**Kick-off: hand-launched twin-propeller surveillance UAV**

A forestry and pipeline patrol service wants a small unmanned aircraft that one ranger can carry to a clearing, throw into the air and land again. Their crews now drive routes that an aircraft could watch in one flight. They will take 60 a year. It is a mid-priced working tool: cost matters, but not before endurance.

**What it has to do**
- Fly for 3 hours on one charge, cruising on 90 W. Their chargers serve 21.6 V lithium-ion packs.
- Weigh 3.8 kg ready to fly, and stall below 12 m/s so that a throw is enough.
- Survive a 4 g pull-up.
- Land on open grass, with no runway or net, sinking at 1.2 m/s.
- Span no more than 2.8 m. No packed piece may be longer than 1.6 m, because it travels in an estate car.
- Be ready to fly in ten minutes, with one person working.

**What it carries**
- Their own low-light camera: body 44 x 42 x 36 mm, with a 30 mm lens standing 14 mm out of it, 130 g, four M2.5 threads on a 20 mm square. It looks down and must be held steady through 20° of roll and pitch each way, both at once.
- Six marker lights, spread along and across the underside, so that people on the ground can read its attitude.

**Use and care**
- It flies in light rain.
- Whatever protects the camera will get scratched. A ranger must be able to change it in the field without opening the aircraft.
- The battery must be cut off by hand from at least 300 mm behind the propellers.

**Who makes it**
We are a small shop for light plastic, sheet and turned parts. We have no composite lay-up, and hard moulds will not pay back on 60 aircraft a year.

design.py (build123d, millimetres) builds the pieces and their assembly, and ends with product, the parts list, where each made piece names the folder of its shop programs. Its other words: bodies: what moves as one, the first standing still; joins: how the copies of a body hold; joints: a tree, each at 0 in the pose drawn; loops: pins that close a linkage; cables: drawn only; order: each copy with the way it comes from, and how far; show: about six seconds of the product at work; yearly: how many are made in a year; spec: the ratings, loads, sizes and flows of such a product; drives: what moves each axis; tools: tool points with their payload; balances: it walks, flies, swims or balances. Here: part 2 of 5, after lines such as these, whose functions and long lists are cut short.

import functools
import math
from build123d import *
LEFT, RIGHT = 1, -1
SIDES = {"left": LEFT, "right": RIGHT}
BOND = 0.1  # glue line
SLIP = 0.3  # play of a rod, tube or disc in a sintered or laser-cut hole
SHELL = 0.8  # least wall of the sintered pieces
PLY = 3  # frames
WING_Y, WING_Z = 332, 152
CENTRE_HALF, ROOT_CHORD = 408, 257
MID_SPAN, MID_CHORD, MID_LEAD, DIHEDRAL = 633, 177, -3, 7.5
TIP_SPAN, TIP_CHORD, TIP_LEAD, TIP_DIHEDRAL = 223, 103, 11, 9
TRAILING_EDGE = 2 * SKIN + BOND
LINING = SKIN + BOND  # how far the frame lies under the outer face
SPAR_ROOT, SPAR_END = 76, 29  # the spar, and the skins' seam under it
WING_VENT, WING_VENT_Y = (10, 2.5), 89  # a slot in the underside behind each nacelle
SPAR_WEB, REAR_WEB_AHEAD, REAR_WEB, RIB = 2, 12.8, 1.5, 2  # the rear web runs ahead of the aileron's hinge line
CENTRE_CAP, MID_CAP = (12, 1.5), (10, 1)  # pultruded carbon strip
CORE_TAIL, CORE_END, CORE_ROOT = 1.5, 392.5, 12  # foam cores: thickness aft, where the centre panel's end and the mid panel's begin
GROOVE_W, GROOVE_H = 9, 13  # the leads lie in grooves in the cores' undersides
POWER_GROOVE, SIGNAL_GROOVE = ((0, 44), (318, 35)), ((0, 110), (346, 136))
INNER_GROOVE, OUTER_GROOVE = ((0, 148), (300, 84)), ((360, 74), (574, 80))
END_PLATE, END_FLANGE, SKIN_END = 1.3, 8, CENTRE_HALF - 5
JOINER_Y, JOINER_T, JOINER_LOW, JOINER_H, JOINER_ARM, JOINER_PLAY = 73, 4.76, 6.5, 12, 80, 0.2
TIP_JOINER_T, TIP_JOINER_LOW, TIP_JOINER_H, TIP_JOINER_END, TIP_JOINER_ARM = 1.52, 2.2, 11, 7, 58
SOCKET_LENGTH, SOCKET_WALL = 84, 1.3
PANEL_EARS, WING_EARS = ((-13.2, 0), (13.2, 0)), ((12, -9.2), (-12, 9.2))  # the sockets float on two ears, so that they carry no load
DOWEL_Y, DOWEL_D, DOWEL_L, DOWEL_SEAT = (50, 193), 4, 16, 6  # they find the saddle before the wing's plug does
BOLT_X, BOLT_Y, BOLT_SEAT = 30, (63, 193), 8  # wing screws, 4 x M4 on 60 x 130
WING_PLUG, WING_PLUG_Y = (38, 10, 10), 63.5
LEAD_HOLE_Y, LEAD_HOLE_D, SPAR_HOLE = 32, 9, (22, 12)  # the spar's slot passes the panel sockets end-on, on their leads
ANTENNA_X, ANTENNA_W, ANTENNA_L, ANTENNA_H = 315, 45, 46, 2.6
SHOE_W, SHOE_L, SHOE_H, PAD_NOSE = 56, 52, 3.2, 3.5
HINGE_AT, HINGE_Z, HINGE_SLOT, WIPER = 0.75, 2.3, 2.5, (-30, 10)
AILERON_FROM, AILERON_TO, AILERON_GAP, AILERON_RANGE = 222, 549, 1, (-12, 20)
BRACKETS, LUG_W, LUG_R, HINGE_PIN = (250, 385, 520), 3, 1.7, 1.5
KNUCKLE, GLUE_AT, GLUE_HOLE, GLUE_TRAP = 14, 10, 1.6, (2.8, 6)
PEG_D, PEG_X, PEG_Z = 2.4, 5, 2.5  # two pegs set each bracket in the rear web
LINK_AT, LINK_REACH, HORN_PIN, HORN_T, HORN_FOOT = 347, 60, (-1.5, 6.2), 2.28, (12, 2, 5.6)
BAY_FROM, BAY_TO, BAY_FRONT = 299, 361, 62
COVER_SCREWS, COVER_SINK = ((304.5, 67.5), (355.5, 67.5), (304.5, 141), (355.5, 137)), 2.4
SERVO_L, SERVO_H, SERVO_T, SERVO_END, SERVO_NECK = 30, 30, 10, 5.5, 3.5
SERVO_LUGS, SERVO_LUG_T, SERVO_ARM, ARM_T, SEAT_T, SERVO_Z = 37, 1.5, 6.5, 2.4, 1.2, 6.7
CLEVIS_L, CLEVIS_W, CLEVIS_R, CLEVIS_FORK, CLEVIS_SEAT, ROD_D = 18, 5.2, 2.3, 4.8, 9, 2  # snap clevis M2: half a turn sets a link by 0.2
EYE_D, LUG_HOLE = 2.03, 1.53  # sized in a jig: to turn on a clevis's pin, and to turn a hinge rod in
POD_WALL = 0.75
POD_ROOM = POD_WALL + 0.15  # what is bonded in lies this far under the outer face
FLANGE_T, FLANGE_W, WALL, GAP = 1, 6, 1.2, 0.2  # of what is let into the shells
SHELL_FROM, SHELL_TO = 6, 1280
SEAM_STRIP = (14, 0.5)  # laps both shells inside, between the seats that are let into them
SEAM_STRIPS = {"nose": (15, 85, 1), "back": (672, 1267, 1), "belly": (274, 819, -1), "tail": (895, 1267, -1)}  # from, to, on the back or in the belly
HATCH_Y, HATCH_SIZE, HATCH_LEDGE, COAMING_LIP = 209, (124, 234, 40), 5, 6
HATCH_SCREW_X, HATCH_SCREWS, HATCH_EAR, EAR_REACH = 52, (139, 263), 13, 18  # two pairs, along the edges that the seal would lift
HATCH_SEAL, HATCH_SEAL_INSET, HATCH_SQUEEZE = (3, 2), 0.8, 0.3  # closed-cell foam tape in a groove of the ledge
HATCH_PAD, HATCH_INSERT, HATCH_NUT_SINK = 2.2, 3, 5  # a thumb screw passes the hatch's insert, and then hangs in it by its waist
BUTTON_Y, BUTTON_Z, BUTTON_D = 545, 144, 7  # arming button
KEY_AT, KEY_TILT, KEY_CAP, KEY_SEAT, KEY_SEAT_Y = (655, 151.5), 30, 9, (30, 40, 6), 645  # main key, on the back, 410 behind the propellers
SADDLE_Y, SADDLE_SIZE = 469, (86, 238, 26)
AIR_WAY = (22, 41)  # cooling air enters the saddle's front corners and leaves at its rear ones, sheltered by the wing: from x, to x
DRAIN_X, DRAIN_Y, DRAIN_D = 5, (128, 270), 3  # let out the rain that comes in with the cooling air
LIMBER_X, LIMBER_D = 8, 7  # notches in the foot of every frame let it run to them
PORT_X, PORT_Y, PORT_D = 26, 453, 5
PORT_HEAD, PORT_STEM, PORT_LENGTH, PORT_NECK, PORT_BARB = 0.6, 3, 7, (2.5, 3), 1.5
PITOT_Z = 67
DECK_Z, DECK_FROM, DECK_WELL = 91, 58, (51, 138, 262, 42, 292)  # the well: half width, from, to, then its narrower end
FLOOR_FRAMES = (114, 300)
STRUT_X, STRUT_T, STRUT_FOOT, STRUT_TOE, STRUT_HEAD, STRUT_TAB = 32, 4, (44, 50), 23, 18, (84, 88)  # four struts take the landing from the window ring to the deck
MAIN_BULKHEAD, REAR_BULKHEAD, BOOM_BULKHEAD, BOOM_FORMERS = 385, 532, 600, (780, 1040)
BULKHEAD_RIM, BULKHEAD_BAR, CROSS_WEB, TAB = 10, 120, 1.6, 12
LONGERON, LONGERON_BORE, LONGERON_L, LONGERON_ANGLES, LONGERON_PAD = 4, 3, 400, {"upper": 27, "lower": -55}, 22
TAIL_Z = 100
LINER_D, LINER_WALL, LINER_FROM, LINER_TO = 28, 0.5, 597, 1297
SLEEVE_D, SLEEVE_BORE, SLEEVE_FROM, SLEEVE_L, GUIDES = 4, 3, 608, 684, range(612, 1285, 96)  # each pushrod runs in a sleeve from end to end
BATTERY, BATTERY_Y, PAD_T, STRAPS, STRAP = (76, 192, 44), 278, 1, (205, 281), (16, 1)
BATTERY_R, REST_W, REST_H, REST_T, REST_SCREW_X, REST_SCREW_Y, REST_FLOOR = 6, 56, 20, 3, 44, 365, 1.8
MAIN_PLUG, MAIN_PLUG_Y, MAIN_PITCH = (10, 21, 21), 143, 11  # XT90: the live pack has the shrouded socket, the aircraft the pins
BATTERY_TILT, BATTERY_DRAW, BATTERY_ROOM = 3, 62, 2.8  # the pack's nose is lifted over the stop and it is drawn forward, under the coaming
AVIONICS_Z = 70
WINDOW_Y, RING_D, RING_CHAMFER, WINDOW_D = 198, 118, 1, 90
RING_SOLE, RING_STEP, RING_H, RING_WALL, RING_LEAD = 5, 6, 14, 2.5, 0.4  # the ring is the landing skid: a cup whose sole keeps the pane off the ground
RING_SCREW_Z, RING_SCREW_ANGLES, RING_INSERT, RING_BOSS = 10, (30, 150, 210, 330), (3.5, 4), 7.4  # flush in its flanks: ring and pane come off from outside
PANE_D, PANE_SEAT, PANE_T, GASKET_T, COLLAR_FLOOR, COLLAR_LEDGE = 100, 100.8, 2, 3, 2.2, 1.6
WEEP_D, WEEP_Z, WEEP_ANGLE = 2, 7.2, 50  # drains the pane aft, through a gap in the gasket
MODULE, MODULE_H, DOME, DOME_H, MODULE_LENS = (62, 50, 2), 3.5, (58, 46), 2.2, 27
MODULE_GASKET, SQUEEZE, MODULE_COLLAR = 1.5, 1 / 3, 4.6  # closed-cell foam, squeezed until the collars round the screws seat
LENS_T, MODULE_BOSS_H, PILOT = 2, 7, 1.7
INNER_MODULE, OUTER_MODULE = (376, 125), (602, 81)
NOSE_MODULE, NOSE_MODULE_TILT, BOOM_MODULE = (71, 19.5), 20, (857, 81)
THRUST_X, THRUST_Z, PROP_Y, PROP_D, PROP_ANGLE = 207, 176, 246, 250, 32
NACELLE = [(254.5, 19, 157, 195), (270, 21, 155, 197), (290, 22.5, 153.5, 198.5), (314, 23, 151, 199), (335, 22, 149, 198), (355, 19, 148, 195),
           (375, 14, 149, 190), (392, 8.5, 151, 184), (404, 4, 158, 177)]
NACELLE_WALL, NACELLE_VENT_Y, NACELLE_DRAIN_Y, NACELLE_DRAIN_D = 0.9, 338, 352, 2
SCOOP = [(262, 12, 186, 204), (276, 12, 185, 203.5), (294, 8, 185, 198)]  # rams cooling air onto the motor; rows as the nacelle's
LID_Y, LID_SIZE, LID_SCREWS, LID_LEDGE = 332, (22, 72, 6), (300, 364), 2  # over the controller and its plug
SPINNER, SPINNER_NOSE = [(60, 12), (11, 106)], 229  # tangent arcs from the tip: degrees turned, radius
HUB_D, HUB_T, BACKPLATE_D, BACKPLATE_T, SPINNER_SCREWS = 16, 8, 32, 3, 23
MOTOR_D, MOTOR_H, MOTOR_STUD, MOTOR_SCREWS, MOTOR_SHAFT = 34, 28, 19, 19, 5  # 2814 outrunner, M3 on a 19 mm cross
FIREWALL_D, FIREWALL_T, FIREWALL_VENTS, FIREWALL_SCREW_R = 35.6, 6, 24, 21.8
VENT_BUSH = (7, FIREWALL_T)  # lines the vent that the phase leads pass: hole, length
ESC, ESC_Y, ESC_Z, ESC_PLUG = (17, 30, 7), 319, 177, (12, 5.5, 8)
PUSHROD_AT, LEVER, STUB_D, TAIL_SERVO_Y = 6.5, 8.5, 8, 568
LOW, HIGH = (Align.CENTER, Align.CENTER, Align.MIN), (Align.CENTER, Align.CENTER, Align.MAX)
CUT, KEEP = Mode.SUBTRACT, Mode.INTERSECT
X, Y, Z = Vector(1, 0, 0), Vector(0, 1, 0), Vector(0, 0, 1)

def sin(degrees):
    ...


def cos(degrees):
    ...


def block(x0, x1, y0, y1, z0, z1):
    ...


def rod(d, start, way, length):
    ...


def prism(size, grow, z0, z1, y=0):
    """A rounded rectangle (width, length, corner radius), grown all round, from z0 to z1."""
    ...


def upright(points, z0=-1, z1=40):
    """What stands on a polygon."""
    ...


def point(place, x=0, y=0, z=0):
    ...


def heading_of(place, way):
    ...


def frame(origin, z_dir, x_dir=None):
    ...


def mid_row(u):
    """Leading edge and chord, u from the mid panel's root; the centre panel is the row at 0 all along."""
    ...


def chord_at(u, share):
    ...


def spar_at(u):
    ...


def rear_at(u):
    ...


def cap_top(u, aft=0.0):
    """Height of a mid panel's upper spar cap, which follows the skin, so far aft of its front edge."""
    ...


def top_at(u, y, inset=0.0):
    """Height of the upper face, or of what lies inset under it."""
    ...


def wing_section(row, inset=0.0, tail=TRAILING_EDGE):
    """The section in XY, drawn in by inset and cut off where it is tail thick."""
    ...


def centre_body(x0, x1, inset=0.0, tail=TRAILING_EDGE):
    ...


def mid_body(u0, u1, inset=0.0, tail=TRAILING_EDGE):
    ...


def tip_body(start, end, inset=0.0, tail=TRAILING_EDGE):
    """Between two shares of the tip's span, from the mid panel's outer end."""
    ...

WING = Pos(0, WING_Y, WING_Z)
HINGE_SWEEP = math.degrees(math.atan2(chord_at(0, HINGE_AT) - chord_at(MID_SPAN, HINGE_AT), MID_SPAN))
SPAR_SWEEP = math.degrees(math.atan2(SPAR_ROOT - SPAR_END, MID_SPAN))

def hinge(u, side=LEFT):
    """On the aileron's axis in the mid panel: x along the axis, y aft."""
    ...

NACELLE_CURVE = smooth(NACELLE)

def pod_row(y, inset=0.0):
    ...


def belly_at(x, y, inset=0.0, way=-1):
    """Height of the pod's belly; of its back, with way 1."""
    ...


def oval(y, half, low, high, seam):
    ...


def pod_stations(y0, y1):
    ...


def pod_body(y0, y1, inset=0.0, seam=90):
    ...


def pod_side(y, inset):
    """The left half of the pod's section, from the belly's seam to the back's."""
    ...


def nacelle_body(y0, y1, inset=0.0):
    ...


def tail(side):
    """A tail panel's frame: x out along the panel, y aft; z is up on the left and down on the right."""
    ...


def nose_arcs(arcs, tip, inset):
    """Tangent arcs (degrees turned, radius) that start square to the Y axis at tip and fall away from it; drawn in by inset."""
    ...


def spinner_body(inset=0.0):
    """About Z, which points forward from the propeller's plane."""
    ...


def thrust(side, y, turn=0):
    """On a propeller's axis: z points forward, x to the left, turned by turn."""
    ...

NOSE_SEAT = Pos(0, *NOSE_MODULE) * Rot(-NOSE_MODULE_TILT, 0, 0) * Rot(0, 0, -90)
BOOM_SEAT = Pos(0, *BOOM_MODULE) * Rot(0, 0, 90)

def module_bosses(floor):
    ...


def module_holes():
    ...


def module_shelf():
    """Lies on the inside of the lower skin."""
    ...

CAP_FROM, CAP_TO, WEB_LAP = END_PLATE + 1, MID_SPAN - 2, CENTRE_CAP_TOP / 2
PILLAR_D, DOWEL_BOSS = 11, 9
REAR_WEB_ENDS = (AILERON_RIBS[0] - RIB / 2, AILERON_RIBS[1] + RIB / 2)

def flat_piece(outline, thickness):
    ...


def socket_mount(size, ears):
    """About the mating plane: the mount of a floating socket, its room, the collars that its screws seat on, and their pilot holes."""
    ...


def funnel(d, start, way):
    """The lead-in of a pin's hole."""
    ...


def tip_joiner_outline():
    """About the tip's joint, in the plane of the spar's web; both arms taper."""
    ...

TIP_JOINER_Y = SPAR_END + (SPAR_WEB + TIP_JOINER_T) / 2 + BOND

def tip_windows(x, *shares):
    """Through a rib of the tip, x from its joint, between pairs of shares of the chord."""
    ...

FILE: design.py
@functools.cache
def make_left_tip():
    along = Vector(cos(TIP_DIHEDRAL), 0, sin(TIP_DIHEDRAL))
    inboard = Vector(-MID_SPAN, -MID_LEAD, 0) / MID_SPAN
    module, joiner = Pos(OUTER_MODULE[0] - MID_SPAN, OUTER_MODULE[1]), Pos(0, TIP_JOINER_Y) * Rot(0, 0, -SPAR_SWEEP)
    slot = (TIP_JOINER_T + SLIP) / 2
    ribs = [block(x, x + SHELL, -20, ROOT_CHORD, -10, 80).cut(*tip_windows(x, (0.06, 0.28), (0.38, 0.75))) for x in (TIP_SPAN / 3, 2 * TIP_SPAN / 3)]
    spar, socket = block(0, TIP_SPAN, 48, 48 + SHELL, -10, 80), joiner * block(-1, TIP_JOINER_ARM + 2, -slot - 1, slot + 1, -10, 80)
    with BuildPart() as tip:
        add(tip_body(0, 1))
        add(tip_body(0.007, 0.995, SHELL + BOND / 2, 1).cut(*ribs, spar, socket), mode=CUT)  # hollow
        add(tip_windows(0, (0.05, 0.16), (0.22, 0.28), (0.31, 0.44), (0.62, 0.78)), mode=CUT)
        with BuildSketch(Plane.YZ):  # spigot
            add(wing_section(mid_row(MID_SPAN), LINING, SHELL))
            add(wing_section(mid_row(MID_SPAN), LINING + SHELL + BOND, 1), mode=CUT)
            with Locations((SPAR_END, 0)):
                Rectangle(MID_CAP[0] + 2, 60, mode=CUT)
        extrude(amount=END_FLANGE, dir=inboard)
        with BuildSketch(Plane(joiner * Plane.XZ.location)):  # the joiner's slot
            add(tip_joiner_outline())
            offset(amount=SLIP / 2, kind=Kind.INTERSECTION)
        extrude(amount=slot, both=True, mode=CUT)
        add([module * solid & block(-100, 0.5, 0, ROOT_CHORD, 0, 20) for solid in module_shelf()])
        add([module * solid for solid in module_holes()], mode=CUT)
        add([rod(5, Vector(0, y, 4.8) + (TIP_SPAN - 5) * along, along, 10) for y in (38, 62)], mode=CUT)  # to blow the powder through; filled before painting
    return tip.part


def make_right_tip():
    return mirror(make_left_tip(), Plane.YZ)


def groove(line, height=GROOVE_H, side=LEFT):
    (x0, y0), (x1, y1) = line
    return upright([(side * x, y + way * GROOVE_W / 2) for x, y, way in ((x0, y0, -1), (x1, y1, -1), (x1, y1, 1), (x0, y0, 1))], z1=height)


def in_groove(line, x, z, across=0.0):
    (x0, y0), (x1, y1) = line
    return x, y0 + (y1 - y0) * (x - x0) / (x1 - x0) + across, z


def root_frame_ways():
    """Through the centre panel's cores: for the root frame's ribs and pillars."""
    return [*[block(side * BOLT_X - RIB / 2 - BOND, side * BOLT_X + RIB / 2 + BOND, *BOLT_Y, -1, 40) for side in SIDES.values()],
            *[rod(PILLAR_D + 2 * GAP, (side * BOLT_X, y, -1), Z, 40) for side in SIDES.values() for y in BOLT_Y]]


@functools.cache
def make_centre_nose_core():
    """The cores carry the skins all over, which would ripple in the sun between ribs."""
    with BuildPart() as core:
        add(centre_body(-CORE_END, CORE_END, LINING, CORE_TAIL) & block(-CENTRE_HALF, CENTRE_HALF, 0, JOINER_Y - 4, -1, 40))
        add([*root_frame_ways(), block(-BOLT_X - 2, BOLT_X + 2, POWER_GROOVE[0][1] - 1, SPAR_ROOT, -1, 19.5)], mode=CUT)
        for side in SIDES.values():
            add(groove(POWER_GROOVE, side=side), mode=CUT)
            add([rod(LEAD_HOLE_D + 5, (side * x, LEAD_HOLE_Y + 2, -1), Z, 40) for x in (THRUST_X, ANTENNA_X)], mode=CUT)  # a lead's end waits here until its hole is open
    return core.part


@functools.cache
def make_centre_rear_core():
    module = Pos(*INNER_MODULE) * prism(MODULE, 1.5, -1, 15.5)
    with BuildPart() as core:
        add(centre_body(-CORE_END, CORE_END, LINING, CORE_TAIL) & block(-CENTRE_HALF, CENTRE_HALF, SPAR_ROOT + CENTRE_CAP[0] / 2 + GAP, ROOT_CHORD, -1, 40))
        add([*root_frame_ways(), block(-BOLT_X, BOLT_X, SPAR_ROOT, SIGNAL_GROOVE[0][1] + 7, -1, 19.5)], mode=CUT)
        add(block(-BOLT_X, BOLT_X, DOWEL_Y[1] - 5, DOWEL_Y[1] + 5, -1, DOWEL_SEAT + 2), mode=CUT)
        for side in SIDES.values():  # the leads' grooves breathe and drain through the skin's slots
            add(Pos(side * THRUST_X) * block(-WING_VENT[0] / 2, WING_VENT[0] / 2, WING_VENT_Y - WING_VENT[1], in_groove(SIGNAL_GROOVE, THRUST_X, 0)[1], -1, 3), mode=CUT)
        add([module, module.mirror(Plane.YZ), *[groove(SIGNAL_GROOVE, side=side) for side in SIDES.values()]], mode=CUT)
    return core.part


def mid_core(u0, u1, plan):
    return mid_body(u0, u1, LINING, CORE_TAIL) & upright(plan)


def ahead_of_web(u):
    return u, rear_at(u) - REAR_WEB / 2 - BOND


def behind_spar(u):
    return u, spar_at(u) + MID_CAP[0] / 2 + GAP


@functools.cache
def make_left_nose_core():
    with BuildPart() as core:
        add(mid_core(CORE_ROOT, MID_SPAN - END_FLANGE - GAP, [(0, -10), (MID_SPAN, -10), *[(u, spar_at(u) - MID_CAP[0] / 2 - WALL) for u in (MID_SPAN, 0)]]))
    return core.part


def make_right_nose_core():
    return mirror(make_left_nose_core(), Plane.YZ)


@functools.cache
def make_left_inner_core():
    notch, socket = REAR_WEB_ENDS[0] - GAP, (SOCKET_LENGTH + 1, JOINER_Y + 4.5)
    with BuildPart() as core:
        add(mid_core(CORE_ROOT, BAY_FROM - WALL - BOND, [behind_spar(0), behind_spar(SOCKET_LENGTH / 2), socket, behind_spar(SOCKET_LENGTH + 6), behind_spar(BAY_TO),
                                                         ahead_of_web(BAY_TO), ahead_of_web(notch), (notch, ROOT_CHORD), (0, ROOT_CHORD)]))
        add(groove(INNER_GROOVE, GROOVE_H + 2), mode=CUT)
    return core.part


def make_right_inner_core():
    return mirror(make_left_inner_core(), Plane.YZ)


@functools.cache
def make_left_outer_core():
    notch = REAR_WEB_ENDS[1] + GAP
    with BuildPart() as core:
        add(mid_core(BAY_TO + WALL + BOND, MID_SPAN - END_FLANGE - GAP,
                     [behind_spar(BAY_FROM), behind_spar(MID_SPAN), (MID_SPAN, ROOT_CHORD), (notch, ROOT_CHORD), ahead_of_web(notch), ahead_of_web(BAY_FROM)]))
        add([groove(OUTER_GROOVE), Pos(*OUTER_MODULE) * prism(MODULE, 1.5, -1, MODULE_BOSS_H + 0.5)], mode=CUT)
    return core.part


def make_right_outer_core():
    return mirror(make_left_outer_core(), Plane.YZ)


@functools.cache
def make_left_upper_cap():
    """The strip as it lies, bowed and twisted a little against the skin."""
    def section(u):
        fore, aft = (Vector(u, spar_at(u) + across - MID_CAP[0] / 2, cap_top(u, across)) for across in (0, MID_CAP[0]))
        return Wire.make_polygon([fore, aft, aft - MID_CAP[1] * Z, fore - MID_CAP[1] * Z])

    with BuildPart() as cap:
        add(Solid.make_loft([section(CAP_FROM + (CAP_TO - CAP_FROM) * k / 8) for k in range(9)]))
    return cap.part


def make_right_upper_cap():
    return mirror(make_left_upper_cap(), Plane.YZ)


def nose_pad(width, length, height, grow=0.0):
    """What a pad on the wing's leading edge fills."""
    half = width / 2 + grow
    return centre_body(-half, half, -height - grow) & block(-half, half, PAD_NOSE - grow, PAD_NOSE + length + grow, 10, 50)


def make_nacelle_shoe():
    with BuildPart() as shoe:
        add(nose_pad(SHOE_W, SHOE_L, SHOE_H))
        add(centre_body(-SHOE_W, SHOE_W, -BOND), mode=CUT)
        add(centre_body(-SHOE_W, SHOE_W, WALL - SHOE_H) & prism((SHOE_W, SHOE_L, 8), -6, 10, 50, PAD_NOSE + SHOE_L / 2), mode=CUT)
        add(rod(LEAD_HOLE_D, (0, LEAD_HOLE_Y, 10), Z, 30), mode=CUT)
    return shoe.part


def make_antenna_fairing():
    with BuildPart() as fairing:
        add(nose_pad(ANTENNA_W, ANTENNA_L, ANTENNA_H))
        add(centre_body(-ANTENNA_W, ANTENNA_W, -BOND), mode=CUT)
        add(centre_body(-ANTENNA_W, ANTENNA_W, SHELL + BOND - ANTENNA_H) & prism((ANTENNA_W, ANTENNA_L, 5), -3.5, 10, 50, PAD_NOSE + ANTENNA_L / 2), mode=CUT)
    return fairing.part


# ---------------------------------------------------------------- ailerons and their linkage

def aileron_section(u, inset=0.0):
    """A round nose below, and above it a wiper about the hinge that keeps the upper gap shut."""
    def about(radius, angle):
        return u, y + radius * sin(angle), HINGE_Z + radius * cos(angle)

    y, aft = chord_at(u, HINGE_AT), chord_at(u, 1) - 11 * inset
    wiper, nose = (top_at(u, y) - HINGE_Z) * cos(WIPER[1]) - inset, HINGE_Z - inset
    start = WIPER[0] + 7 * inset
    edge = (u, aft, top_at(u, aft, inset) if inset else TRAILING_EDGE)
    return Wire([Edge.make_three_point_arc(about(wiper, start), about(wiper, 0), about(wiper, WIPER[1])),
                 Edge.make_three_point_arc(about(wiper, WIPER[1]), (u, (y + aft) / 2, top_at(u, (y + aft) / 2, inset)), edge),
                 *Wire.make_polygon([edge, (u, aft, inset), about(nose, 180)], close=False).edges(),
                 Edge.make_three_point_arc(about(nose, 180), about(nose, 225), about(nose, 260)),
                 Edge.make_line(about(nose, 260), about(wiper, start))])


@functools.cache
def make_left_aileron():
    horn, (foot, low, high) = hinge(LINK_AT), HORN_FOOT
    solids = [hinge(u) * block(-4.5, KNUCKLE, -10, 4, -5, 15) for u in BRACKETS] + [horn * block(-4.7, 4.7, -10, foot + 1.5, -5, 15)]
    with BuildPart() as aileron:
        add(Solid.make_loft([aileron_section(u) for u in (AILERON_FROM, AILERON_TO)], ruled=True))
        add(Solid.make_loft([aileron_section(u, SHELL + BOND / 2) for u in (AILERON_FROM + WALL, AILERON_TO - WALL)], ruled=True).cut(*solids), mode=CUT)
        add([hinge(u) * block(-LUG_W / 2 - 0.3, LUG_W / 2 + 0.3, -10, LUG_R + 0.5, -5, 4.5) for u in BRACKETS], mode=CUT)
        add(hinge(AILERON_FROM) * rod(HINGE_PIN + SLIP, (-2, 0, 0), X, MID_SPAN), mode=CUT)
        add([hinge(u) * rod(GLUE_TRAP[0], (0, 0, 0), X, GLUE_TRAP[1]) for u in BRACKETS], mode=CUT)
        add([place * rod(GLUE_HOLE, (0, 0, 0), -Y, 5) for place in [horn, *[hinge(u) * Pos(GLUE_AT) for u in BRACKETS]]], mode=CUT)
        add(horn * block(-CLEVIS_W / 2 - 0.5, CLEVIS_W / 2 + 0.5, -10, 1.6, low - BOND, 15), mode=CUT)
        add(horn * block(-HORN_T / 2 - BOND, HORN_T / 2 + BOND, 0, foot + BOND, low - BOND, high + BOND), mode=CUT)
        add([hinge(u) * rod(4, (-3, 7, 1.8), X, 6) for u in (AILERON_FROM, AILERON_TO)], mode=CUT)  # powder holes
    return aileron.part


def make_right_aileron():
    return mirror(make_left_aileron(), Plane.YZ)


def make_hinge_bracket():
    web = -(REAR_WEB_AHEAD * cos(HINGE_SWEEP) - REAR_WEB / 2 - BOND)
    with BuildPart() as bracket:
        with BuildSketch(Plane.YZ):
            Polygon((web, -LUG_R), (0, -LUG_R), (0, LUG_R), (web, 3.5), align=None)
            Circle(LUG_R)
            Circle(LUG_HOLE / 2, mode=CUT)
        extrude(amount=LUG_W / 2, both=True)
        add(block(-8, 8, web, web + WALL, -LUG_R, 7))
        add([rod(PEG_D, (a * PEG_X, web, PEG_Z), -Y, REAR_WEB) for a in (-1, 1)])
    return bracket.part


def make_aileron_horn():
    foot, low, high = HORN_FOOT
    with BuildSketch() as outline:
        Polygon((HORN_PIN[0] - CLEVIS_R, low), (foot, low), (foot, high), (HORN_PIN[0] - CLEVIS_R, high), align=None)
        with Locations(HORN_PIN):
            Circle(CLEVIS_R)
            Circle(EYE_D / 2, mode=CUT)
    return flat_piece(outline.sketch, HORN_T)


# A servo's origin lies on its shaft, in the middle of its arm; the case lies toward -x.
SERVO_FACE = -ARM_T / 2 - SERVO_NECK
SERVO_MIDDLE = (SERVO_FACE - SERVO_H / 2, SERVO_END - SERVO_L / 2)
SERVO_HOLES = [(SERVO_MIDDLE[0], SERVO_MIDDLE[1] + a * SERVO_LUGS / 2) for a in (-1, 1)]


def servo_seat(floor):
    """Two bosses under the lugs, and a rail each side of the case; and the pilot holes."""
    bosses = [rod(5.5, (x, y, floor), Z, -SERVO_LUG_T / 2 - floor) for x, y in SERVO_HOLES]
    rails = [Pos(SERVO_MIDDLE[0] + a * (SERVO_H / 2 + 0.15 + WALL / 2), SERVO_MIDDLE[1] - 5) * block(-WALL / 2, WALL / 2, -9, 9, floor, -2) for a in (-1, 1)]
    window = Pos(*SERVO_MIDDLE) * prism((SERVO_H, SERVO_L, 1), BOND, floor - 2, 0)
    return bosses + rails, [window, *[rod(PILOT, (x, y, floor - 2), Z, 10) for x, y in SERVO_HOLES]]


def wing_servo(side):
    return hinge(LINK_AT, side) * Pos(0, HORN_PIN[0] - LINK_REACH, SERVO_Z - HINGE_Z)


def cover_seat(u, y):
    return top_at(u, y) - COVER_SINK


@functools.cache
def make_left_servo_frame():
    """Its two walls are bonded to both skins and to the cores, and carry the posts of the cover, which closes the section again."""
    ends = (BAY_FROM - WALL, BAY_TO + WALL)
    plan = [*[(u, BAY_FRONT + 1) for u in ends], *[(u, rear_at(u) - REAR_WEB / 2 - BOND) for u in ends[::-1]]]
    walls = [mid_body(u, u + WALL, LINING) & upright(plan) for u in (ends[0], BAY_TO)]
    seat, holes = servo_seat(LINING - SERVO_Z)
    with BuildPart() as carrier:
        with BuildSketch(Plane.XY.offset(LINING)):
            Polygon(*plan, align=None)
            with Locations(((BAY_FROM + BAY_TO) / 2 - 4, 135), (BAY_TO - 11, 93)):
                Circle(8, mode=CUT)
        extrude(amount=SEAT_T)
        add([*walls, *[wing_servo(LEFT) * solid for solid in seat]])
        add([block(u, BAY_FROM if u < LINK_AT else BAY_TO, y - WALL / 2, y + WALL / 2, LINING, cover_seat(u, y) - 2) for u, y in COVER_SCREWS])
        add([rod(GROOVE_W + 1, in_groove(line, u - 1, GROOVE_H - 3), X, WALL + 2) for line, u in ((INNER_GROOVE, ends[0]), (OUTER_GROOVE, BAY_TO))], mode=CUT)
        add([rod(5.5, (u, y, LINING), Z, cover_seat(u, y) - 1 - LINING) for u, y in COVER_SCREWS])
        add([wing_servo(LEFT) * solid for solid in holes] + [rod(PILOT, (u, y, 0), Z, 30) for u, y in COVER_SCREWS], mode=CUT)
    return carrier.part


def make_right_servo_frame():
    return mirror(make_left_servo_frame(), Plane.YZ)


@functools.cache
def make_left_servo_cover():
    def section(u, outer, inner):
        fore, aft = BAY_FRONT + GAP, chord_at(u, HINGE_AT) - HINGE_SLOT - 0.7
        faces = [Edge.make_spline([(u, y, top_at(u, y, inset)) for y in [fore + (aft - fore) * k / 8 for k in range(9)]]) for inset in (outer, inner)]
        return Wire([*faces, *[Edge.make_line(faces[0] @ t, faces[1] @ t) for t in (0, 1)]])

    def layer(outer, inner):
        return Solid.make_loft([section(u, outer, inner) for u in (BAY_FROM + GAP, BAY_TO - GAP)], ruled=True)

    with BuildPart() as cover:
        add(layer(0, SHELL + BOND / 2))
        for u, y in COVER_SCREWS:
            add(rod(7, (u, y, cover_seat(u, y) - 1), Z, 6) & layer(SHELL / 2, 6))
            add([rod(2.5, (u, y, 0), Z, 30), rod(4.8, (u, y, cover_seat(u, y)), Z, 6)], mode=CUT)
    return cover.part


def make_right_servo_cover():
    return mirror(make_left_servo_cover(), Plane.YZ)


# ---------------------------------------------------------------- propeller drives

MOTOR_Y = PROP_Y + HUB_T / 2 + BACKPLATE_T + MOTOR_H
MOTOR_HOLES = [(MOTOR_SCREWS / 2 * cos(a), MOTOR_SCREWS / 2 * sin(a)) for a in range(45, 360, 90)]
FIREWALL_SCREWS = [frame((FIREWALL_SCREW_R * cos(a), FIREWALL_SCREW_R * sin(a), -FIREWALL_T / 2), (cos(a), sin(a), 0)) for a in range(45, 360, 90)]
SPINNER_HOLES = [(0, a * SPINNER_SCREWS / 2) for a in (-1, 1)]
SPINNER_SEAT = 1


LID_PLACES = [Pos(0, y, NACELLE_CURVE(y - 3)[2] + GAP) for y in LID_SCREWS]
LID_SPAN = (LID_Y - LID_SIZE[1] / 2 - 5, LID_Y + LID_SIZE[1] / 2 + 5)


def lid_plan(grow):
    return prism(LID_SIZE, grow, THRUST_Z + 7, THRUST_Z + 40, LID_Y)


def scoop_body(inset=0.0):
    return Solid.make_loft([oval(y - inset / 10, half - inset, low + inset, high - inset, -90) for y, half, low, high in SCOOP])


def make_nacelle():
    def wing(grow):
        return [WING * centre_body(-SHOE_W, SHOE_W, -grow), WING * nose_pad(SHOE_W, SHOE_L, SHOE_H, grow)]

    front, back, motor = NACELLE[0][0], NACELLE[-1][0], thrust(0, MOTOR_Y)
    seat = block(-30, 30, MOTOR_Y - 1, MOTOR_Y + FIREWALL_T + 2, WING_Z - 10, WING_Z + 60)
    shelf = block(-30, 30, ESC_Y - ESC[1] / 2, ESC_Y + ESC[1] / 2 - 8, ESC_Z - 1, ESC_Z)
    ledge = lid_plan(LID_LEDGE) - nacelle_body(*LID_SPAN, 2 * NACELLE_WALL + BOND)
    bosses = [place * rod(6, (0, 0, 0), -Z, 7) for place in LID_PLACES]
    with BuildPart() as nacelle:
        add([nacelle_body(front, back), scoop_body()])
        add(wing(BOND), mode=CUT)
        add(nacelle_body(front - BOND, WING_Y + LEAD_HOLE_Y + 12, NACELLE_WALL).cut(*wing(BOND + NACELLE_WALL), seat, shelf).cut(ledge, *bosses), mode=CUT)
        add(scoop_body(NACELLE_WALL), mode=CUT)
        add([lid_plan(GAP) - nacelle_body(*LID_SPAN, NACELLE_WALL + BOND), lid_plan(-LID_LEDGE).cut(*bosses)], mode=CUT)
        add([place * rod(PILOT, (0, 0, 0), -Z, 8) for place in LID_PLACES], mode=CUT)
        add([motor * rod(FIREWALL_D + SLIP, (0, 0, -FIREWALL_T), Z, FIREWALL_T + 2), motor * rod(FIREWALL_D - 3, (0, 0, 0), -Z, 10)], mode=CUT)
        for place in FIREWALL_SCREWS:  # countersunk for M2.5
            sink = Solid.make_cone(1.25, 2.9, 1.65, Plane((0, 0, -1.55)))
            add([motor * place * solid for solid in (rod(2.8, (0, 0, 0), -Z, 6), sink, rod(5.8, (0, 0, 0.1), Z, 2))], mode=CUT)
        add([rod(LEAD_HOLE_D, (0, WING_Y + LEAD_HOLE_Y, WING_Z + 10), Z, 20), rod(NACELLE_DRAIN_D, (0, NACELLE_DRAIN_Y, WING_Z - 2), -Z, 4)], mode=CUT)
    return nacelle.part


def make_nacelle_lid():
    """The cooling air leaves through its slots.."""
    with BuildPart() as lid:
        add(nacelle_body(*LID_SPAN) & lid_plan(0))
        add([place * rod(6, (0, 0, 0), -Z, 4) for place in LID_PLACES])
        add(nacelle_body(*LID_SPAN, NACELLE_WALL), mode=CUT)
        add([place * rod(2.5, (0, 0, 0), -Z, 5) for place in LID_PLACES], mode=CUT)
        with BuildSketch(Plane.XY.offset(THRUST_Z)):
            with Locations((0, NACELLE_VENT_Y)), GridLocations(5.5, 0, 3, 1):
                SlotOverall(30, 3, rotation=90)
        extrude(amount=40, mode=CUT)
    return lid.part


def make_firewall():
    with BuildPart() as firewall:
        Cylinder(FIREWALL_D / 2, FIREWALL_T, align=HIGH)
        chamfer(firewall.edges().filter_by(GeomType.CIRCLE), 0.5)
        Hole(8 / 2)
        with Locations(*MOTOR_HOLES):
            Hole(3.4 / 2)
        with PolarLocations(FIREWALL_VENTS / 2, 4):
            Hole(VENT_BUSH[0] / 2)
        for place in FIREWALL_SCREWS:  # tapped M2.5
            add(place * rod(2.5, (0, 0, 0), -Z, FIREWALL_SCREW_R - FIREWALL_D / 2 + 5.5), mode=CUT)
    return firewall.part


def make_backplate():
    with BuildPart() as plate:
        Cylinder(BACKPLATE_D / 2, BACKPLATE_T, align=HIGH)
        chamfer(plate.edges().filter_by(GeomType.CIRCLE), 0.3)
        Hole((MOTOR_SHAFT + 0.1) / 2)
        with Locations(*SPINNER_HOLES):
            Hole(2 / 2)  # tapped M2
    return plate.part

def make_spinner():
    base = (nose_arcs(SPINNER, PROP_Y - SPINNER_NOSE, 0)[-1] @ 1).Y
    columns = [rod(6, (x, y, -HUB_T / 2), Z, 20) for x, y in SPINNER_HOLES]
    with BuildPart() as spinner:
        add(spinner_body())
        add((spinner_body(1) & block(-20, 20, -20, 20, -HUB_T / 2, 20)).cut(*columns), mode=CUT)
        add(rod(BACKPLATE_D + SLIP, (0, 0, base), Z, -HUB_T / 2 - base), mode=CUT)
        with BuildSketch(Plane.YZ):  # slots for the blades
            with Locations((0, base)):
                SlotOverall(2 * (4.8 - base), 8.6, rotation=90)
        extrude(amount=BACKPLATE_D, both=True, mode=CUT)
        for x, y in SPINNER_HOLES:
            add([rod(2.3, (x, y, base), Z, 30), rod(4.2, (x, y, SPINNER_SEAT), Z, 20)], mode=CUT)
    return spinner.part


# ---------------------------------------------------------------- pod: shells and what is let into them

def hatch_plan(grow):
    return prism(HATCH_SIZE, grow, TAIL_Z, 170, HATCH_Y)


def saddle_plan(grow, z0=TAIL_Z + 10, z1=WING_Z):
    return prism(SADDLE_SIZE, grow, z0, z1, SADDLE_Y)


def key_plan(grow):
    return prism(KEY_SEAT, grow, TAIL_Z + 20, 170, KEY_SEAT_Y)


def on_pod(x, y, way):
    """On the pod's outer face, z pointing out of it; way is 1 on the back and -1 on the belly."""
    slope = [(belly_at(x + a, y + b, 0, way) - belly_at(x - a, y - b, 0, way)) / 0.2 for a, b in ((0.1, 0), (0, 0.1))]
    return frame((x, y, belly_at(x, y, 0, way)), (-way * slope[0], -way * slope[1], way))


def module_plan(place, grow, z0, z1):
    """A module's outline seen from straight below, between two heights over its seat."""
    tilt = math.degrees(math.acos(heading_of(place, Z).Z))
    lead = LENS_T * sin(tilt)
    upright = prism((MODULE[1], MODULE[0] * cos(tilt) + lead, MODULE[2]), grow, place.position.Z - 40, place.position.Z + 50, place.position.Y - lead / 2)
    return upright & place * block(-70, 70, -70, 70, z0, z1)


SHELL_OPENINGS = {"hatch": hatch_plan(GAP), "saddle": saddle_plan(GAP), "key": key_plan(GAP), "window": rod(RING_D + 2 * GAP, (0, WINDOW_Y, -5), Z, 40),
                  "nose module": module_plan(NOSE_SEAT, GAP, -12, 18), "boom module": module_plan(BOOM_SEAT, GAP, -12, 12)}
PORTS = [on_pod(side * PORT_X, PORT_Y, -1) for side in SIDES.values()]


def shell_holes(side):
    """Place and diameter of the static port's hole and of the drains."""
    return [(PORTS[side != LEFT], PORT_STEM + BOND), *[(on_pod(side * DRAIN_X, y, -1), DRAIN_D) for y in DRAIN_Y]]


@functools.cache
def make_left_shell():
    def section(y):
        outer, inner = pod_side(y, 0), pod_side(y, POD_WALL)
        return Wire([outer, inner, *[Edge.make_line(outer @ t, inner @ t) for t in (0, 1)]])

    with BuildPart() as shell:
        add(Solid.make_loft([section(y) for y in pod_stations(SHELL_FROM, SHELL_TO)]))
        for opening in SHELL_OPENINGS.values():
            add(opening, mode=CUT)
        add([place * rod(d, (0, 0, 1), -Z, 4) for place, d in shell_holes(LEFT)], mode=CUT)
    return shell.part


def make_right_shell():
    return mirror(make_left_shell(), Plane.YZ)


def make_nose_cap():
    seam, spigot = SHELL_FROM - BOND, SHELL_FROM + 8
    with BuildPart() as cap:
        add([pod_body(0, seam), pod_body(seam, spigot, POD_ROOM + BOND)])
        add(pod_body(3, spigot + 1, POD_ROOM + BOND + WALL) - rod(6, (0, 0, PITOT_Z), Y, spigot - 2), mode=CUT)
        add(rod(PORT_STEM + SLIP, (0, -1, PITOT_Z), Y, spigot), mode=CUT)  # the pitot's mouth
    return cap.part


def make_static_port():
    with BuildPart() as port:
        Cylinder(PORT_D / 2, PORT_HEAD, align=LOW)
        Cylinder(PORT_STEM / 2, PORT_LENGTH, align=HIGH)  # takes a 2 mm hose
        chamfer(port.faces().sort_by(Axis.Z)[0].edges(), 0.3)
        add(make_round(PORT_D, PORT_NECK[1], PORT_NECK[0]).moved(Pos(0, 0, PORT_BARB - PORT_LENGTH)), mode=CUT)  # leaves a barb
        Hole(1.5 / 2)
    return port.part


def pod_layer(y0, y1, outer, inner, way=1):
    """A layer of the pod's back, between two depths under its outer face; of its belly, with way -1."""
    def arch(y, inset):
        half, low, high = pod_row(y, inset)
        return Edge.make_spline([(half * cos(a), y, (low + high) / 2 + way * (high - low) / 2 * sin(a)) for a in range(10, 171, 10)], parameters=list(range(17)))

    def section(y):
        edges = [arch(y, outer), arch(y, inner)]
        return Wire([*edges, *[Edge.make_line(edges[0] @ t, edges[1] @ t) for t in (0, 1)]])
    return Solid.make_loft([section(y) for y in pod_stations(y0, y1)])


HATCH_SPAN = (HATCH_Y - HATCH_SIZE[1] / 2 - FLANGE_W - 2, HATCH_Y + HATCH_SIZE[1] / 2 + FLANGE_W + 2)
HATCH_PLACES = [on_pod(side * HATCH_SCREW_X, y, 1) for y in HATCH_SCREWS for side in SIDES.values()]
EAR_Y = [point(place, z=-HATCH_NUT_SINK).Y for place in HATCH_PLACES[::2]]
HATCH_T, HATCH_BOSS = SHELL + BOND / 2, -POD_ROOM - BOND
SEAL_FLOOR = HATCH_T + HATCH_SEAL[1] * (1 - HATCH_SQUEEZE)


def make_hatch():
    """Over battery and gimbal."""
    with BuildPart() as hatch:
        add(pod_layer(*HATCH_SPAN, 0, HATCH_T) & hatch_plan(0))
        for place in HATCH_PLACES:
            add(place * rod(HATCH_EAR, (0, 0, -SHELL + GAP), Z, SHELL - GAP + HATCH_PAD))
            add(place * rod(4, (0, 0, -2), Z, 6), mode=CUT)  # for an M3 insert
    return hatch.part


def seal_plan(grow):
    return hatch_plan(grow - HATCH_SEAL_INSET) - hatch_plan(-grow - HATCH_SEAL_INSET - HATCH_SEAL[0])


def make_hatch_seal():
    """As it lies in its groove before the hatch squeezes it.."""
    with BuildPart() as seal:
        add(pod_layer(*HATCH_SPAN, SEAL_FLOOR - HATCH_SEAL[1], SEAL_FLOOR) & seal_plan(0))
    return seal.part


def make_coaming():
    """The hatch's ledge, with the seal's groove, and a lip turned in.."""
    def layer(outer, inner):
        return pod_layer(HATCH_SPAN[0] - 1, HATCH_SPAN[1] + 1, outer, inner)

    ears = [Pos(side * HATCH_SIZE[0] / 2) * prism((2 * EAR_REACH, HATCH_EAR, 6), 0, TAIL_Z - 1, 171, y) for side in SIDES.values() for y in EAR_Y]
    way_out = Plane.XZ.offset(-HATCH_SPAN[1]) * prism((BATTERY[0], BATTERY[2] + BATTERY_ROOM, BATTERY_R), 0.5, 0, 30, BATTERY_Z + (BATTERY[2] + BATTERY_ROOM) / 2)
    with BuildPart() as coaming:
        add(pod_layer(*HATCH_SPAN, POD_ROOM, POD_ROOM + COAMING_LIP) & hatch_plan(FLANGE_W))
        add(layer(SEAL_FLOOR + FLANGE_T, POD_ROOM + 2 * COAMING_LIP) - hatch_plan(2 - HATCH_LEDGE), mode=CUT)
        add(layer(0, SEAL_FLOOR) & seal_plan(GAP), mode=CUT)
        add(hatch_plan(-HATCH_LEDGE).cut(*ears), mode=CUT)
        add(way_out, mode=CUT)  # the battery slides under
        for place in HATCH_PLACES:
            add(place * rod(8, (0, 0, HATCH_BOSS - GAP), -Z, HATCH_NUT_SINK + 5.6))
            add([place * rod(5, (0, 0, 0), -Z, HATCH_NUT_SINK), place * rod(4, (0, 0, 0), -Z, HATCH_NUT_SINK + 5.8)], mode=CUT)  # blind, for an M3 insert
    return coaming.part


KEY = frame((0, *KEY_AT), (0, cos(KEY_TILT), sin(KEY_TILT)), Y * sin(KEY_TILT) - Z * cos(KEY_TILT))


def make_key_seat():
    """Holds the main key's socket, so that the key is pulled aft and up, away from the propellers.."""
    span, body = (KEY_SEAT_Y - KEY_SEAT[1] / 2 - 10, KEY_SEAT_Y + KEY_SEAT[1] / 2 + 10), (*MAIN_PLUG[:2], 0.6)
    with BuildPart() as seat:
        add(pod_layer(*span, 0, POD_ROOM + FLANGE_T) & key_plan(FLANGE_W))
        add(pod_layer(span[0] - 1, span[1] + 1, -1, POD_ROOM) - key_plan(0), mode=CUT)
        add(KEY * prism(body, BOND + WALL, -MAIN_PLUG[2] - 4, -BOND))
        add([KEY * prism(body, BOND, -MAIN_PLUG[2], 1), KEY * prism((MAIN_PLUG[0] - 3, MAIN_PLUG[1] - 3, 2), 0, -MAIN_PLUG[2] - 5, 0)], mode=CUT)
    return seat.part


def make_seam_strip(y0, y1, way):
    """As it lies on the inside of both shells."""
    def section(y):
        edges = [Edge.make_three_point_arc(*[(x, y, belly_at(x, y, POD_WALL + BOND + inset, way)) for x in (-SEAM_STRIP[0] / 2, 0, SEAM_STRIP[0] / 2)])
                 for inset in (0, SEAM_STRIP[1])]
        return Wire([*edges, *[Edge.make_line(edges[0] @ t, edges[1] @ t) for t in (0, 1)]])

    with BuildPart() as strip:
        add(Solid.make_loft([section(y) for y in pod_stations(y0, y1)]))
    return strip.part


BOLTS = [(side * BOLT_X, WING_Y + y) for y in BOLT_Y for side in SIDES.values()]
BUTTON = frame((-SADDLE_SIZE[0] / 2, BUTTON_Y, BUTTON_Z), -X)
SADDLE_CLEAR = SADDLE_SIZE[0] / 2 + FLANGE_W + 1


def make_saddle():
    """The wing's flat seat."""
    span = (SADDLE_Y - SADDLE_SIZE[1] / 2 - 10, SADDLE_Y + SADDLE_SIZE[1] / 2 + 10)
    half, plug = SADDLE_SIZE[0] / 2 - WALL / 2, WING_Y + WING_PLUG_Y
    webs = (MAIN_BULKHEAD + PLY + BOND, REAR_BULKHEAD - BOND - CROSS_WEB)
    mount, room, collars, pilots = ([Pos(0, plug, WING_Z) * solid for solid in solids] for solids in socket_mount(WING_PLUG, WING_EARS))
    corners = [block(side * AIR_WAY[0], side * AIR_WAY[1], y, y + way * (SADDLE_SIZE[2] + 5), TAIL_Z, WING_Z - WALL - BOND)
               for side in SIDES.values() for y, way in zip(span, (1, -1))]
    with BuildPart() as saddle:
        add(saddle_plan(FLANGE_W) - pod_body(*span, POD_ROOM + FLANGE_T, -90))
        add((saddle_plan(FLANGE_W + 1, z1=WING_Z + 1) - saddle_plan(0, z1=WING_Z + 1)) - pod_body(*span, POD_ROOM, -90), mode=CUT)
        add([saddle_plan(-WALL, z1=WING_Z - WALL), saddle_plan(-7)], mode=CUT)
        for y, bolt in zip(webs, BOLT_Y):
            add(block(-half, half, y, y + CROSS_WEB, BULKHEAD_BAR, WING_Z))
            add(block(-half, half, WING_Y + bolt - 6.9, WING_Y + bolt + 6.9, WING_Z - WALL, WING_Z))
            add(Plane.XZ.offset(-y - 3) * prism((40, 10, 4), 0, 0, 4, WING_Z - 14), mode=CUT)
        add([rod(11.4, (x, y, WING_Z), -Z, 12) for x, y in BOLTS])
        add([*mount, block(-3, 3, WING_Y + DOWEL_Y[0], plug, WING_Z - 6, WING_Z), *[rod(DOWEL_BOSS, (0, WING_Y + y, WING_Z), -Z, 7) for y in DOWEL_Y]])
        add(room, mode=CUT)
        add(collars)
        add(pilots, mode=CUT)
        for y in DOWEL_Y:
            add([rod(DOWEL_D + SLIP, (0, WING_Y + y, WING_Z), -Z, 8), funnel(DOWEL_D + SLIP, (0, WING_Y + y, WING_Z), -Z)], mode=CUT)
        add([rod(d, (x, y, WING_Z), -Z, depth) for x, y in BOLTS for d, depth in ((5, 8), (4.4, 12))], mode=CUT)  # for M4 inserts
        add(BUTTON * rod(BUTTON_D + GAP, (0, 0, 1), -Z, 4), mode=CUT)
        add([corner - pod_body(span[0] - 1, span[1] + 1, -0.5, -90) for corner in corners], mode=CUT)
    return saddle.part


def sunk_seat(plan, y0, y1, floor, height):
    """A tub that is bonded into an opening of the belly by a flange inside. plan(grow, z0, z1) is its outline, from its seat up."""
    def beyond(grow):
        return plan(FLANGE_W + 1, -13, height + 1) - plan(grow, -14, height + 2)

    with BuildPart() as seat:
        add(plan(FLANGE_W, -12, height) - (pod_body(y0, y1, POD_ROOM + 7) & plan(FLANGE_W + 1, floor, height + 1)))
        add(beyond(0) - pod_body(y0, y1, POD_ROOM), mode=CUT)
        add(beyond(GAP + WALL) & pod_body(y0, y1, POD_ROOM + FLANGE_T), mode=CUT)
        add([plan(GAP, -13, 0), plan(-WALL, floor, height + 1)], mode=CUT)
    return seat.part


def on_ring(angle, z):
    """On the ring's flank, z pointing out of it."""
    return frame((RING_D / 2 * cos(angle), RING_D / 2 * sin(angle), z), (cos(angle), sin(angle), 0))


WINDOW = Pos(0, WINDOW_Y)
RING_SCREWS, WEEP = [on_ring(angle, RING_SCREW_Z) for angle in RING_SCREW_ANGLES], on_ring(WEEP_ANGLE, WEEP_Z)
RING_BORE, RING_GRIP = RING_D - 2 * RING_WALL, RING_WALL + GAP
GASKET_TOP = RING_SOLE + PANE_T + GASKET_T * (1 - SQUEEZE)
STRUT_SOLE = RING_H + COLLAR_FLOOR + BOND


def strut_outline(way):
    """In y and z, ahead of the window (way -1) or behind it: from a shoe on the collar, over the ring, into the corner of deck and floor frame."""
    reach = (FLOOR_FRAMES[1] - WINDOW_Y if way > 0 else WINDOW_Y - FLOOR_FRAMES[0] - PLY) - BOND
    tab = [(reach, STRUT_TAB[0]), (reach + PLY, STRUT_TAB[0]), (reach + PLY, STRUT_TAB[1]), (reach, STRUT_TAB[1])]
    points = [(STRUT_FOOT[0], STRUT_SOLE), (STRUT_FOOT[1], STRUT_SOLE), (reach, DECK_Z - BULKHEAD_RIM), *tab, (reach, DECK_Z - BOND), (reach - STRUT_HEAD, DECK_Z - BOND),
              (STRUT_FOOT[0], STRUT_TOE)]
    return Face(Wire.make_polygon([(WINDOW_Y + way * d, z) for d, z in points[::way]]))


def make_front_strut():
    return flat_piece(strut_outline(-1), STRUT_T)


def make_rear_strut():
    return flat_piece(strut_outline(1), STRUT_T)


def make_window_collar():
    """The aircraft lands on the window's ring, whose load four shoes hand to the struts. Its spigot centres the ring and presses the gasket."""
    feet, wide = [(side * STRUT_X, way) for side in SIDES.values() for way in (-1, 1)], STRUT_T / 2 + 2
    spigot, boss = RING_BORE - 2 * GAP, RING_GRIP + RING_INSERT[1] + 1.7
    with BuildPart() as collar:
        add(sunk_seat(lambda grow, z0, z1: rod(RING_D + 2 * grow, (0, WINDOW_Y, RING_H + z0), Z, z1 - z0), WINDOW_Y - 75, WINDOW_Y + 75, COLLAR_FLOOR, 18))
        add(WINDOW * rod(spigot, (0, 0, GASKET_TOP), Z, RING_H - GASKET_TOP))
        add([WINDOW * rod(spigot - 2 * WALL, (0, 0, GASKET_TOP + COLLAR_LEDGE), Z, RING_H), WINDOW * rod(WINDOW_D + 4, (0, 0, 0), Z, RING_H)], mode=CUT)
        add([WINDOW * (place * rod(RING_BOSS, (0, 0, 0), -Z, boss) & rod(spigot, (0, 0, 0), Z, RING_H)) for place in RING_SCREWS])
        add([WINDOW * place * rod(RING_INSERT[0], (0, 0, 1 - RING_GRIP), -Z, RING_INSERT[1] + 1.8) for place in RING_SCREWS], mode=CUT)  # blind, for M2.5 inserts
        for x, way in feet:
            add(block(x - wide, x + wide, WINDOW_Y + way * (STRUT_FOOT[0] - 2), WINDOW_Y + way * RING_D, RING_H, STRUT_TOE - 0.5) & rod(RING_D - 1, (0, WINDOW_Y, 0), Z, 30))
            with BuildSketch(Plane.YZ.offset(x)):
                add(strut_outline(way))
                offset(amount=BOND, kind=Kind.INTERSECTION)
            extrude(amount=(STRUT_T + SLIP) / 2, both=True, mode=CUT)
    return collar.part


def make_window_ring():
    """A wearing part: its sole slides over the ground, and its skirt stands on the collar."""
    head, sink = HEADS["ISO10642"][2.5]
    with BuildPart() as ring:
        Cylinder(RING_D / 2, RING_H, align=LOW)
        chamfer(ring.edges().filter_by(GeomType.CIRCLE).sort_by(Axis.Z)[0], RING_CHAMFER)
        Hole(WINDOW_D / 2)
        add([rod(PANE_SEAT, (0, 0, RING_SOLE), Z, RING_H), rod(RING_BORE, (0, 0, RING_STEP), Z, RING_H)], mode=CUT)
        add(Solid.make_cone(RING_BORE / 2, RING_BORE / 2 + RING_LEAD, RING_LEAD, Plane.XY.offset(RING_H - RING_LEAD)), mode=CUT)
        for place in RING_SCREWS:  # countersunk for M2.5
            add([place * rod(2.7, (0, 0, 0), -Z, RING_GRIP), place * Solid.make_cone(head / 2 - sink, head / 2, sink, Plane.XY.offset(-sink))], mode=CUT)
        add(WEEP * rod(WEEP_D, (0, 0, 0), -Z, RING_GRIP), mode=CUT)
    return ring.part


def make_window_pane():
    with BuildPart() as pane:
        Cylinder(PANE_D / 2, PANE_T, align=LOW)
    return pane.part


def make_window_gasket():
    with BuildPart() as gasket:
        Cylinder(PANE_D / 2, GASKET_T, align=LOW)
        Hole(WINDOW_D / 2 + 2)
        add(Rot(0, 0, WEEP_ANGLE) * block(0, RING_D, -WEEP_D, WEEP_D, 0, GASKET_T), mode=CUT)
    return gasket.part


def module_seat(place):
    y = place.position.Y
    with BuildPart() as seat:
        add(sunk_seat(functools.partial(module_plan, place), y - 50, y + 50, WALL, 19))
        add([place * solid for solid in module_bosses(0)])
        add([place * solid for solid in module_holes()], mode=CUT)
    return seat.part


def make_nose_seat():
    return module_seat(NOSE_SEAT)


def make_boom_seat():
    with BuildPart() as seat:
        add(module_seat(BOOM_SEAT))
        add(rod(LINER_D + 2 * BOND, (0, BOOM_MODULE[0] - 50, TAIL_Z), Y, 100), mode=CUT)
        add(rod(4, (0, BOOM_MODULE[0] - 50, TAIL_Z - LINER_D / 2 - 1.8), Y, 30), mode=CUT)  # the lead's way
    return seat.part


# ---------------------------------------------------------------- pod: frames and trays

def pod_room(y):
    """Half width, belly and back of the room that a frame has from y to its rear face."""
    rows = [pod_row(at, POD_ROOM) for at in (y, y + PLY)]
    return min(row[0] for row in rows), max(row[1] for row in rows), min(row[2] for row in rows)


def half_width(y, z, inset=POD_ROOM):
    half, low, high = pod_row(y, inset)
    return half * math.sqrt(1 - ((2 * z - low - high) / (high - low)) ** 2)


LONGERON_SPAN = (MAIN_BULKHEAD, BOOM_FORMERS[0] + PLY)


def on_longeron(y, angle, side=LEFT):
    """In the middle of a longeron's section: x points out through the shell, z forward."""
    half, low, high = pod_row(y, POD_ROOM)
    out = Vector(side * cos(angle) / half, 0, 2 * sin(angle) / (high - low)).normalized()
    return frame(Vector(side * half * cos(angle), y, (low + high) / 2 + (high - low) / 2 * sin(angle)) - out * (LONGERON / 2), -Y, out)


def make_longeron(angle, side):
    """The tube as it lies, bowed a little against the shell."""
    places = [Plane(on_longeron(y, angle, side)) for y in pod_stations(*LONGERON_SPAN)]
    with BuildPart() as tube:
        add(Solid.make_loft([Wire.make_rect(LONGERON, LONGERON, place) for place in places]))
        add(Solid.make_loft([Wire.make_circle(LONGERON_BORE / 2, place) for place in places]), mode=CUT)
    return tube.part


def longerons_at(y):
    """Where the longerons pass a frame, in its sketch; x points outward."""
    places = [on_longeron(y + PLY / 2, angle, side) for angle in LONGERON_ANGLES.values() for side in SIDES.values() if LONGERON_SPAN[0] <= y < LONGERON_SPAN[1]]
    return [frame((place.position.X, place.position.Z, 0), Z, (out.X, out.Z, 0)) for place in places for out in [heading_of(place, X)]]


def frame_outline(y, rim=0.0):
    """A frame's outer edge; with a rim, its window."""
    half, low, high = pod_room(y)
    with BuildSketch() as outline:
        with Locations((0, (low + high) / 2)):
            Ellipse(half - rim, (high - low) / 2 - rim)
        for y0, y1, way in SEAM_STRIPS.values():  # flats clear the seam strips
            if y0 < y < y1 and not rim:
                edge = [belly_at(SEAM_STRIP[0] / 2, at, POD_ROOM + SEAM_STRIP[1], way) for at in (y, y + PLY)]
                add(band(0, max(edge)) if way < 0 else band(min(edge), 200), mode=CUT)
        for place in longerons_at(y):  # an open notch for each longeron, and a pad behind it
            with Locations(place):
                if rim:
                    Circle(LONGERON_PAD / 2, mode=CUT)
                else:
                    with Locations((LONGERON / 2 - SLIP, 0)):
                        Rectangle(2 * LONGERON, LONGERON + SLIP, mode=CUT)
        if y <= BOOM_BULKHEAD and not rim:
            with Locations(*[(side * LIMBER_X, low) for side in SIDES.values()]):
                Circle(LIMBER_D / 2, mode=CUT)
    return outline.sketch


def band(z0, z1, half=120.0):
    return Face(Wire.make_polygon([(-half, z0), (half, z0), (half, z1), (-half, z1)]))


def tab_x(y):
    return half_width(y, DECK_Z) - 2 * TAB


def floor_frame(y):
    with BuildSketch() as outline:
        add(frame_outline(y) & band(0, DECK_Z - BOND))
        add(frame_outline(y, BULKHEAD_RIM) & band(0, DECK_Z - BULKHEAD_RIM), mode=CUT)
        with Locations((tab_x(y), DECK_Z + PLY), (-tab_x(y), DECK_Z + PLY)):
            Rectangle(TAB, 2 * PLY, align=(Align.CENTER, Align.MAX))
        with Locations(*[(side * STRUT_X, sum(STRUT_TAB) / 2) for side in SIDES.values()]):
            Rectangle(STRUT_T + GAP, STRUT_TAB[1] - STRUT_TAB[0] + GAP, mode=CUT)
    return flat_piece(outline.sketch, PLY)


def make_front_floor_frame():
    return floor_frame(FLOOR_FRAMES[0])


def make_rear_floor_frame():
    return floor_frame(FLOOR_FRAMES[1])


def wing_bulkhead(y, bars):
    """A rim with cross bars, cut flat under the saddle."""
    top = min(belly_at(SADDLE_CLEAR, at, POD_ROOM + FLANGE_T, 1) for at in (y, y + PLY))
    with BuildSketch() as outline:
        add(frame_outline(y))
        add(frame_outline(y, BULKHEAD_RIM).cut(*[band(*bar) for bar in (*bars, (BULKHEAD_BAR - 2, 200))]), mode=CUT)
        add(band(top, 200, SADDLE_CLEAR + 2), mode=CUT)
    return outline.sketch


AVIONICS_BAR = (AVIONICS_Z - 8, AVIONICS_Z)
KEEL_LAP = belly_at(0, MAIN_BULKHEAD + PLY / 2, POD_ROOM) + BULKHEAD_RIM / 2


def make_main_bulkhead():
    with BuildSketch() as outline:
        add(wing_bulkhead(MAIN_BULKHEAD, [AVIONICS_BAR, (DECK_Z - 4, DECK_Z + PLY + 4)]))
        with Locations((tab_x(MAIN_BULKHEAD), DECK_Z + PLY / 2), (-tab_x(MAIN_BULKHEAD), DECK_Z + PLY / 2)):
            Rectangle(TAB + 2 * BOND, PLY + 2 * BOND, mode=CUT)
        add(band(0, KEEL_LAP + BOND, (PLY + SLIP) / 2), mode=CUT)
    return flat_piece(outline.sketch, PLY)


def make_keel():
    """Stands on the belly's seam strip, where the thrower's hand bears; halved into the main bulkhead."""
    fore, aft = FLOOR_FRAMES[1] + PLY + BOND, REAR_BULKHEAD - BOND
    edge = [(y, belly_at(PLY / 2, y, POD_ROOM + SEAM_STRIP[1])) for y in pod_stations(fore, aft)]
    back = [(y, z + BULKHEAD_RIM) for y, z in edge]
    with BuildSketch() as outline:
        with BuildLine():
            Spline(edge)
            Line(edge[-1], back[-1])
            Spline(back)
            Line(back[0], edge[0])
        make_face()
        with Locations((MAIN_BULKHEAD + PLY / 2, KEEL_LAP)):
            Rectangle(PLY + SLIP, 2 * BULKHEAD_RIM, align=(Align.CENTER, Align.MIN), mode=CUT)
    return flat_piece(outline.sketch, PLY)


def make_rear_bulkhead():
    return flat_piece(wing_bulkhead(REAR_BULKHEAD, [AVIONICS_BAR]), PLY)


def former(y, holes):
    """Holds the boom's liner in the shells; holes: (x, z, diameter)."""
    with BuildSketch() as outline:
        add(frame_outline(y))
        for x, z, d in [(0, TAIL_Z, LINER_D + SLIP), *holes]:
            with Locations((x, z)):
                Circle(d / 2, mode=CUT)
    return flat_piece(outline.sketch, PLY)


def make_boom_bulkhead():
    return former(BOOM_BULKHEAD, [(0, 71, 17), (0, 131, 20), (34, 91, 26), (-34, 91, 26)])


def make_front_former():
    return former(BOOM_FORMERS[0], [(0, 80.5, 6), (0, 128, 18), (26, 109, 16), (-26, 109, 16)])


def make_rear_former():
    return former(BOOM_FORMERS[1], [(0, 122, 8)])


def pushrod_at(side, lever=LEVER):
    return point(tail(side), PUSHROD_AT, 0, -side * lever)


SLEEVES = [pushrod_at(side, LEVER - 0.3) for side in SIDES.values()]  # in the middle of the rods' swing


def make_rod_guide():
    """The guides are bonded to both sleeves on the bench, which lines them up, and go into the liner as one ladder."""
    with BuildSketch() as outline:
        Circle(LINER_D / 2 - LINER_WALL - BOND)
        for at in SLEEVES:
            middle = Vector(at.X, at.Z - TAIL_Z)
            SlotCenterPoint(1.5 * middle, middle, SLEEVE_D + GAP, mode=CUT)
        with Locations((0, 1)):
            Circle(6, mode=CUT)
    return flat_piece(outline.sketch, PLY)
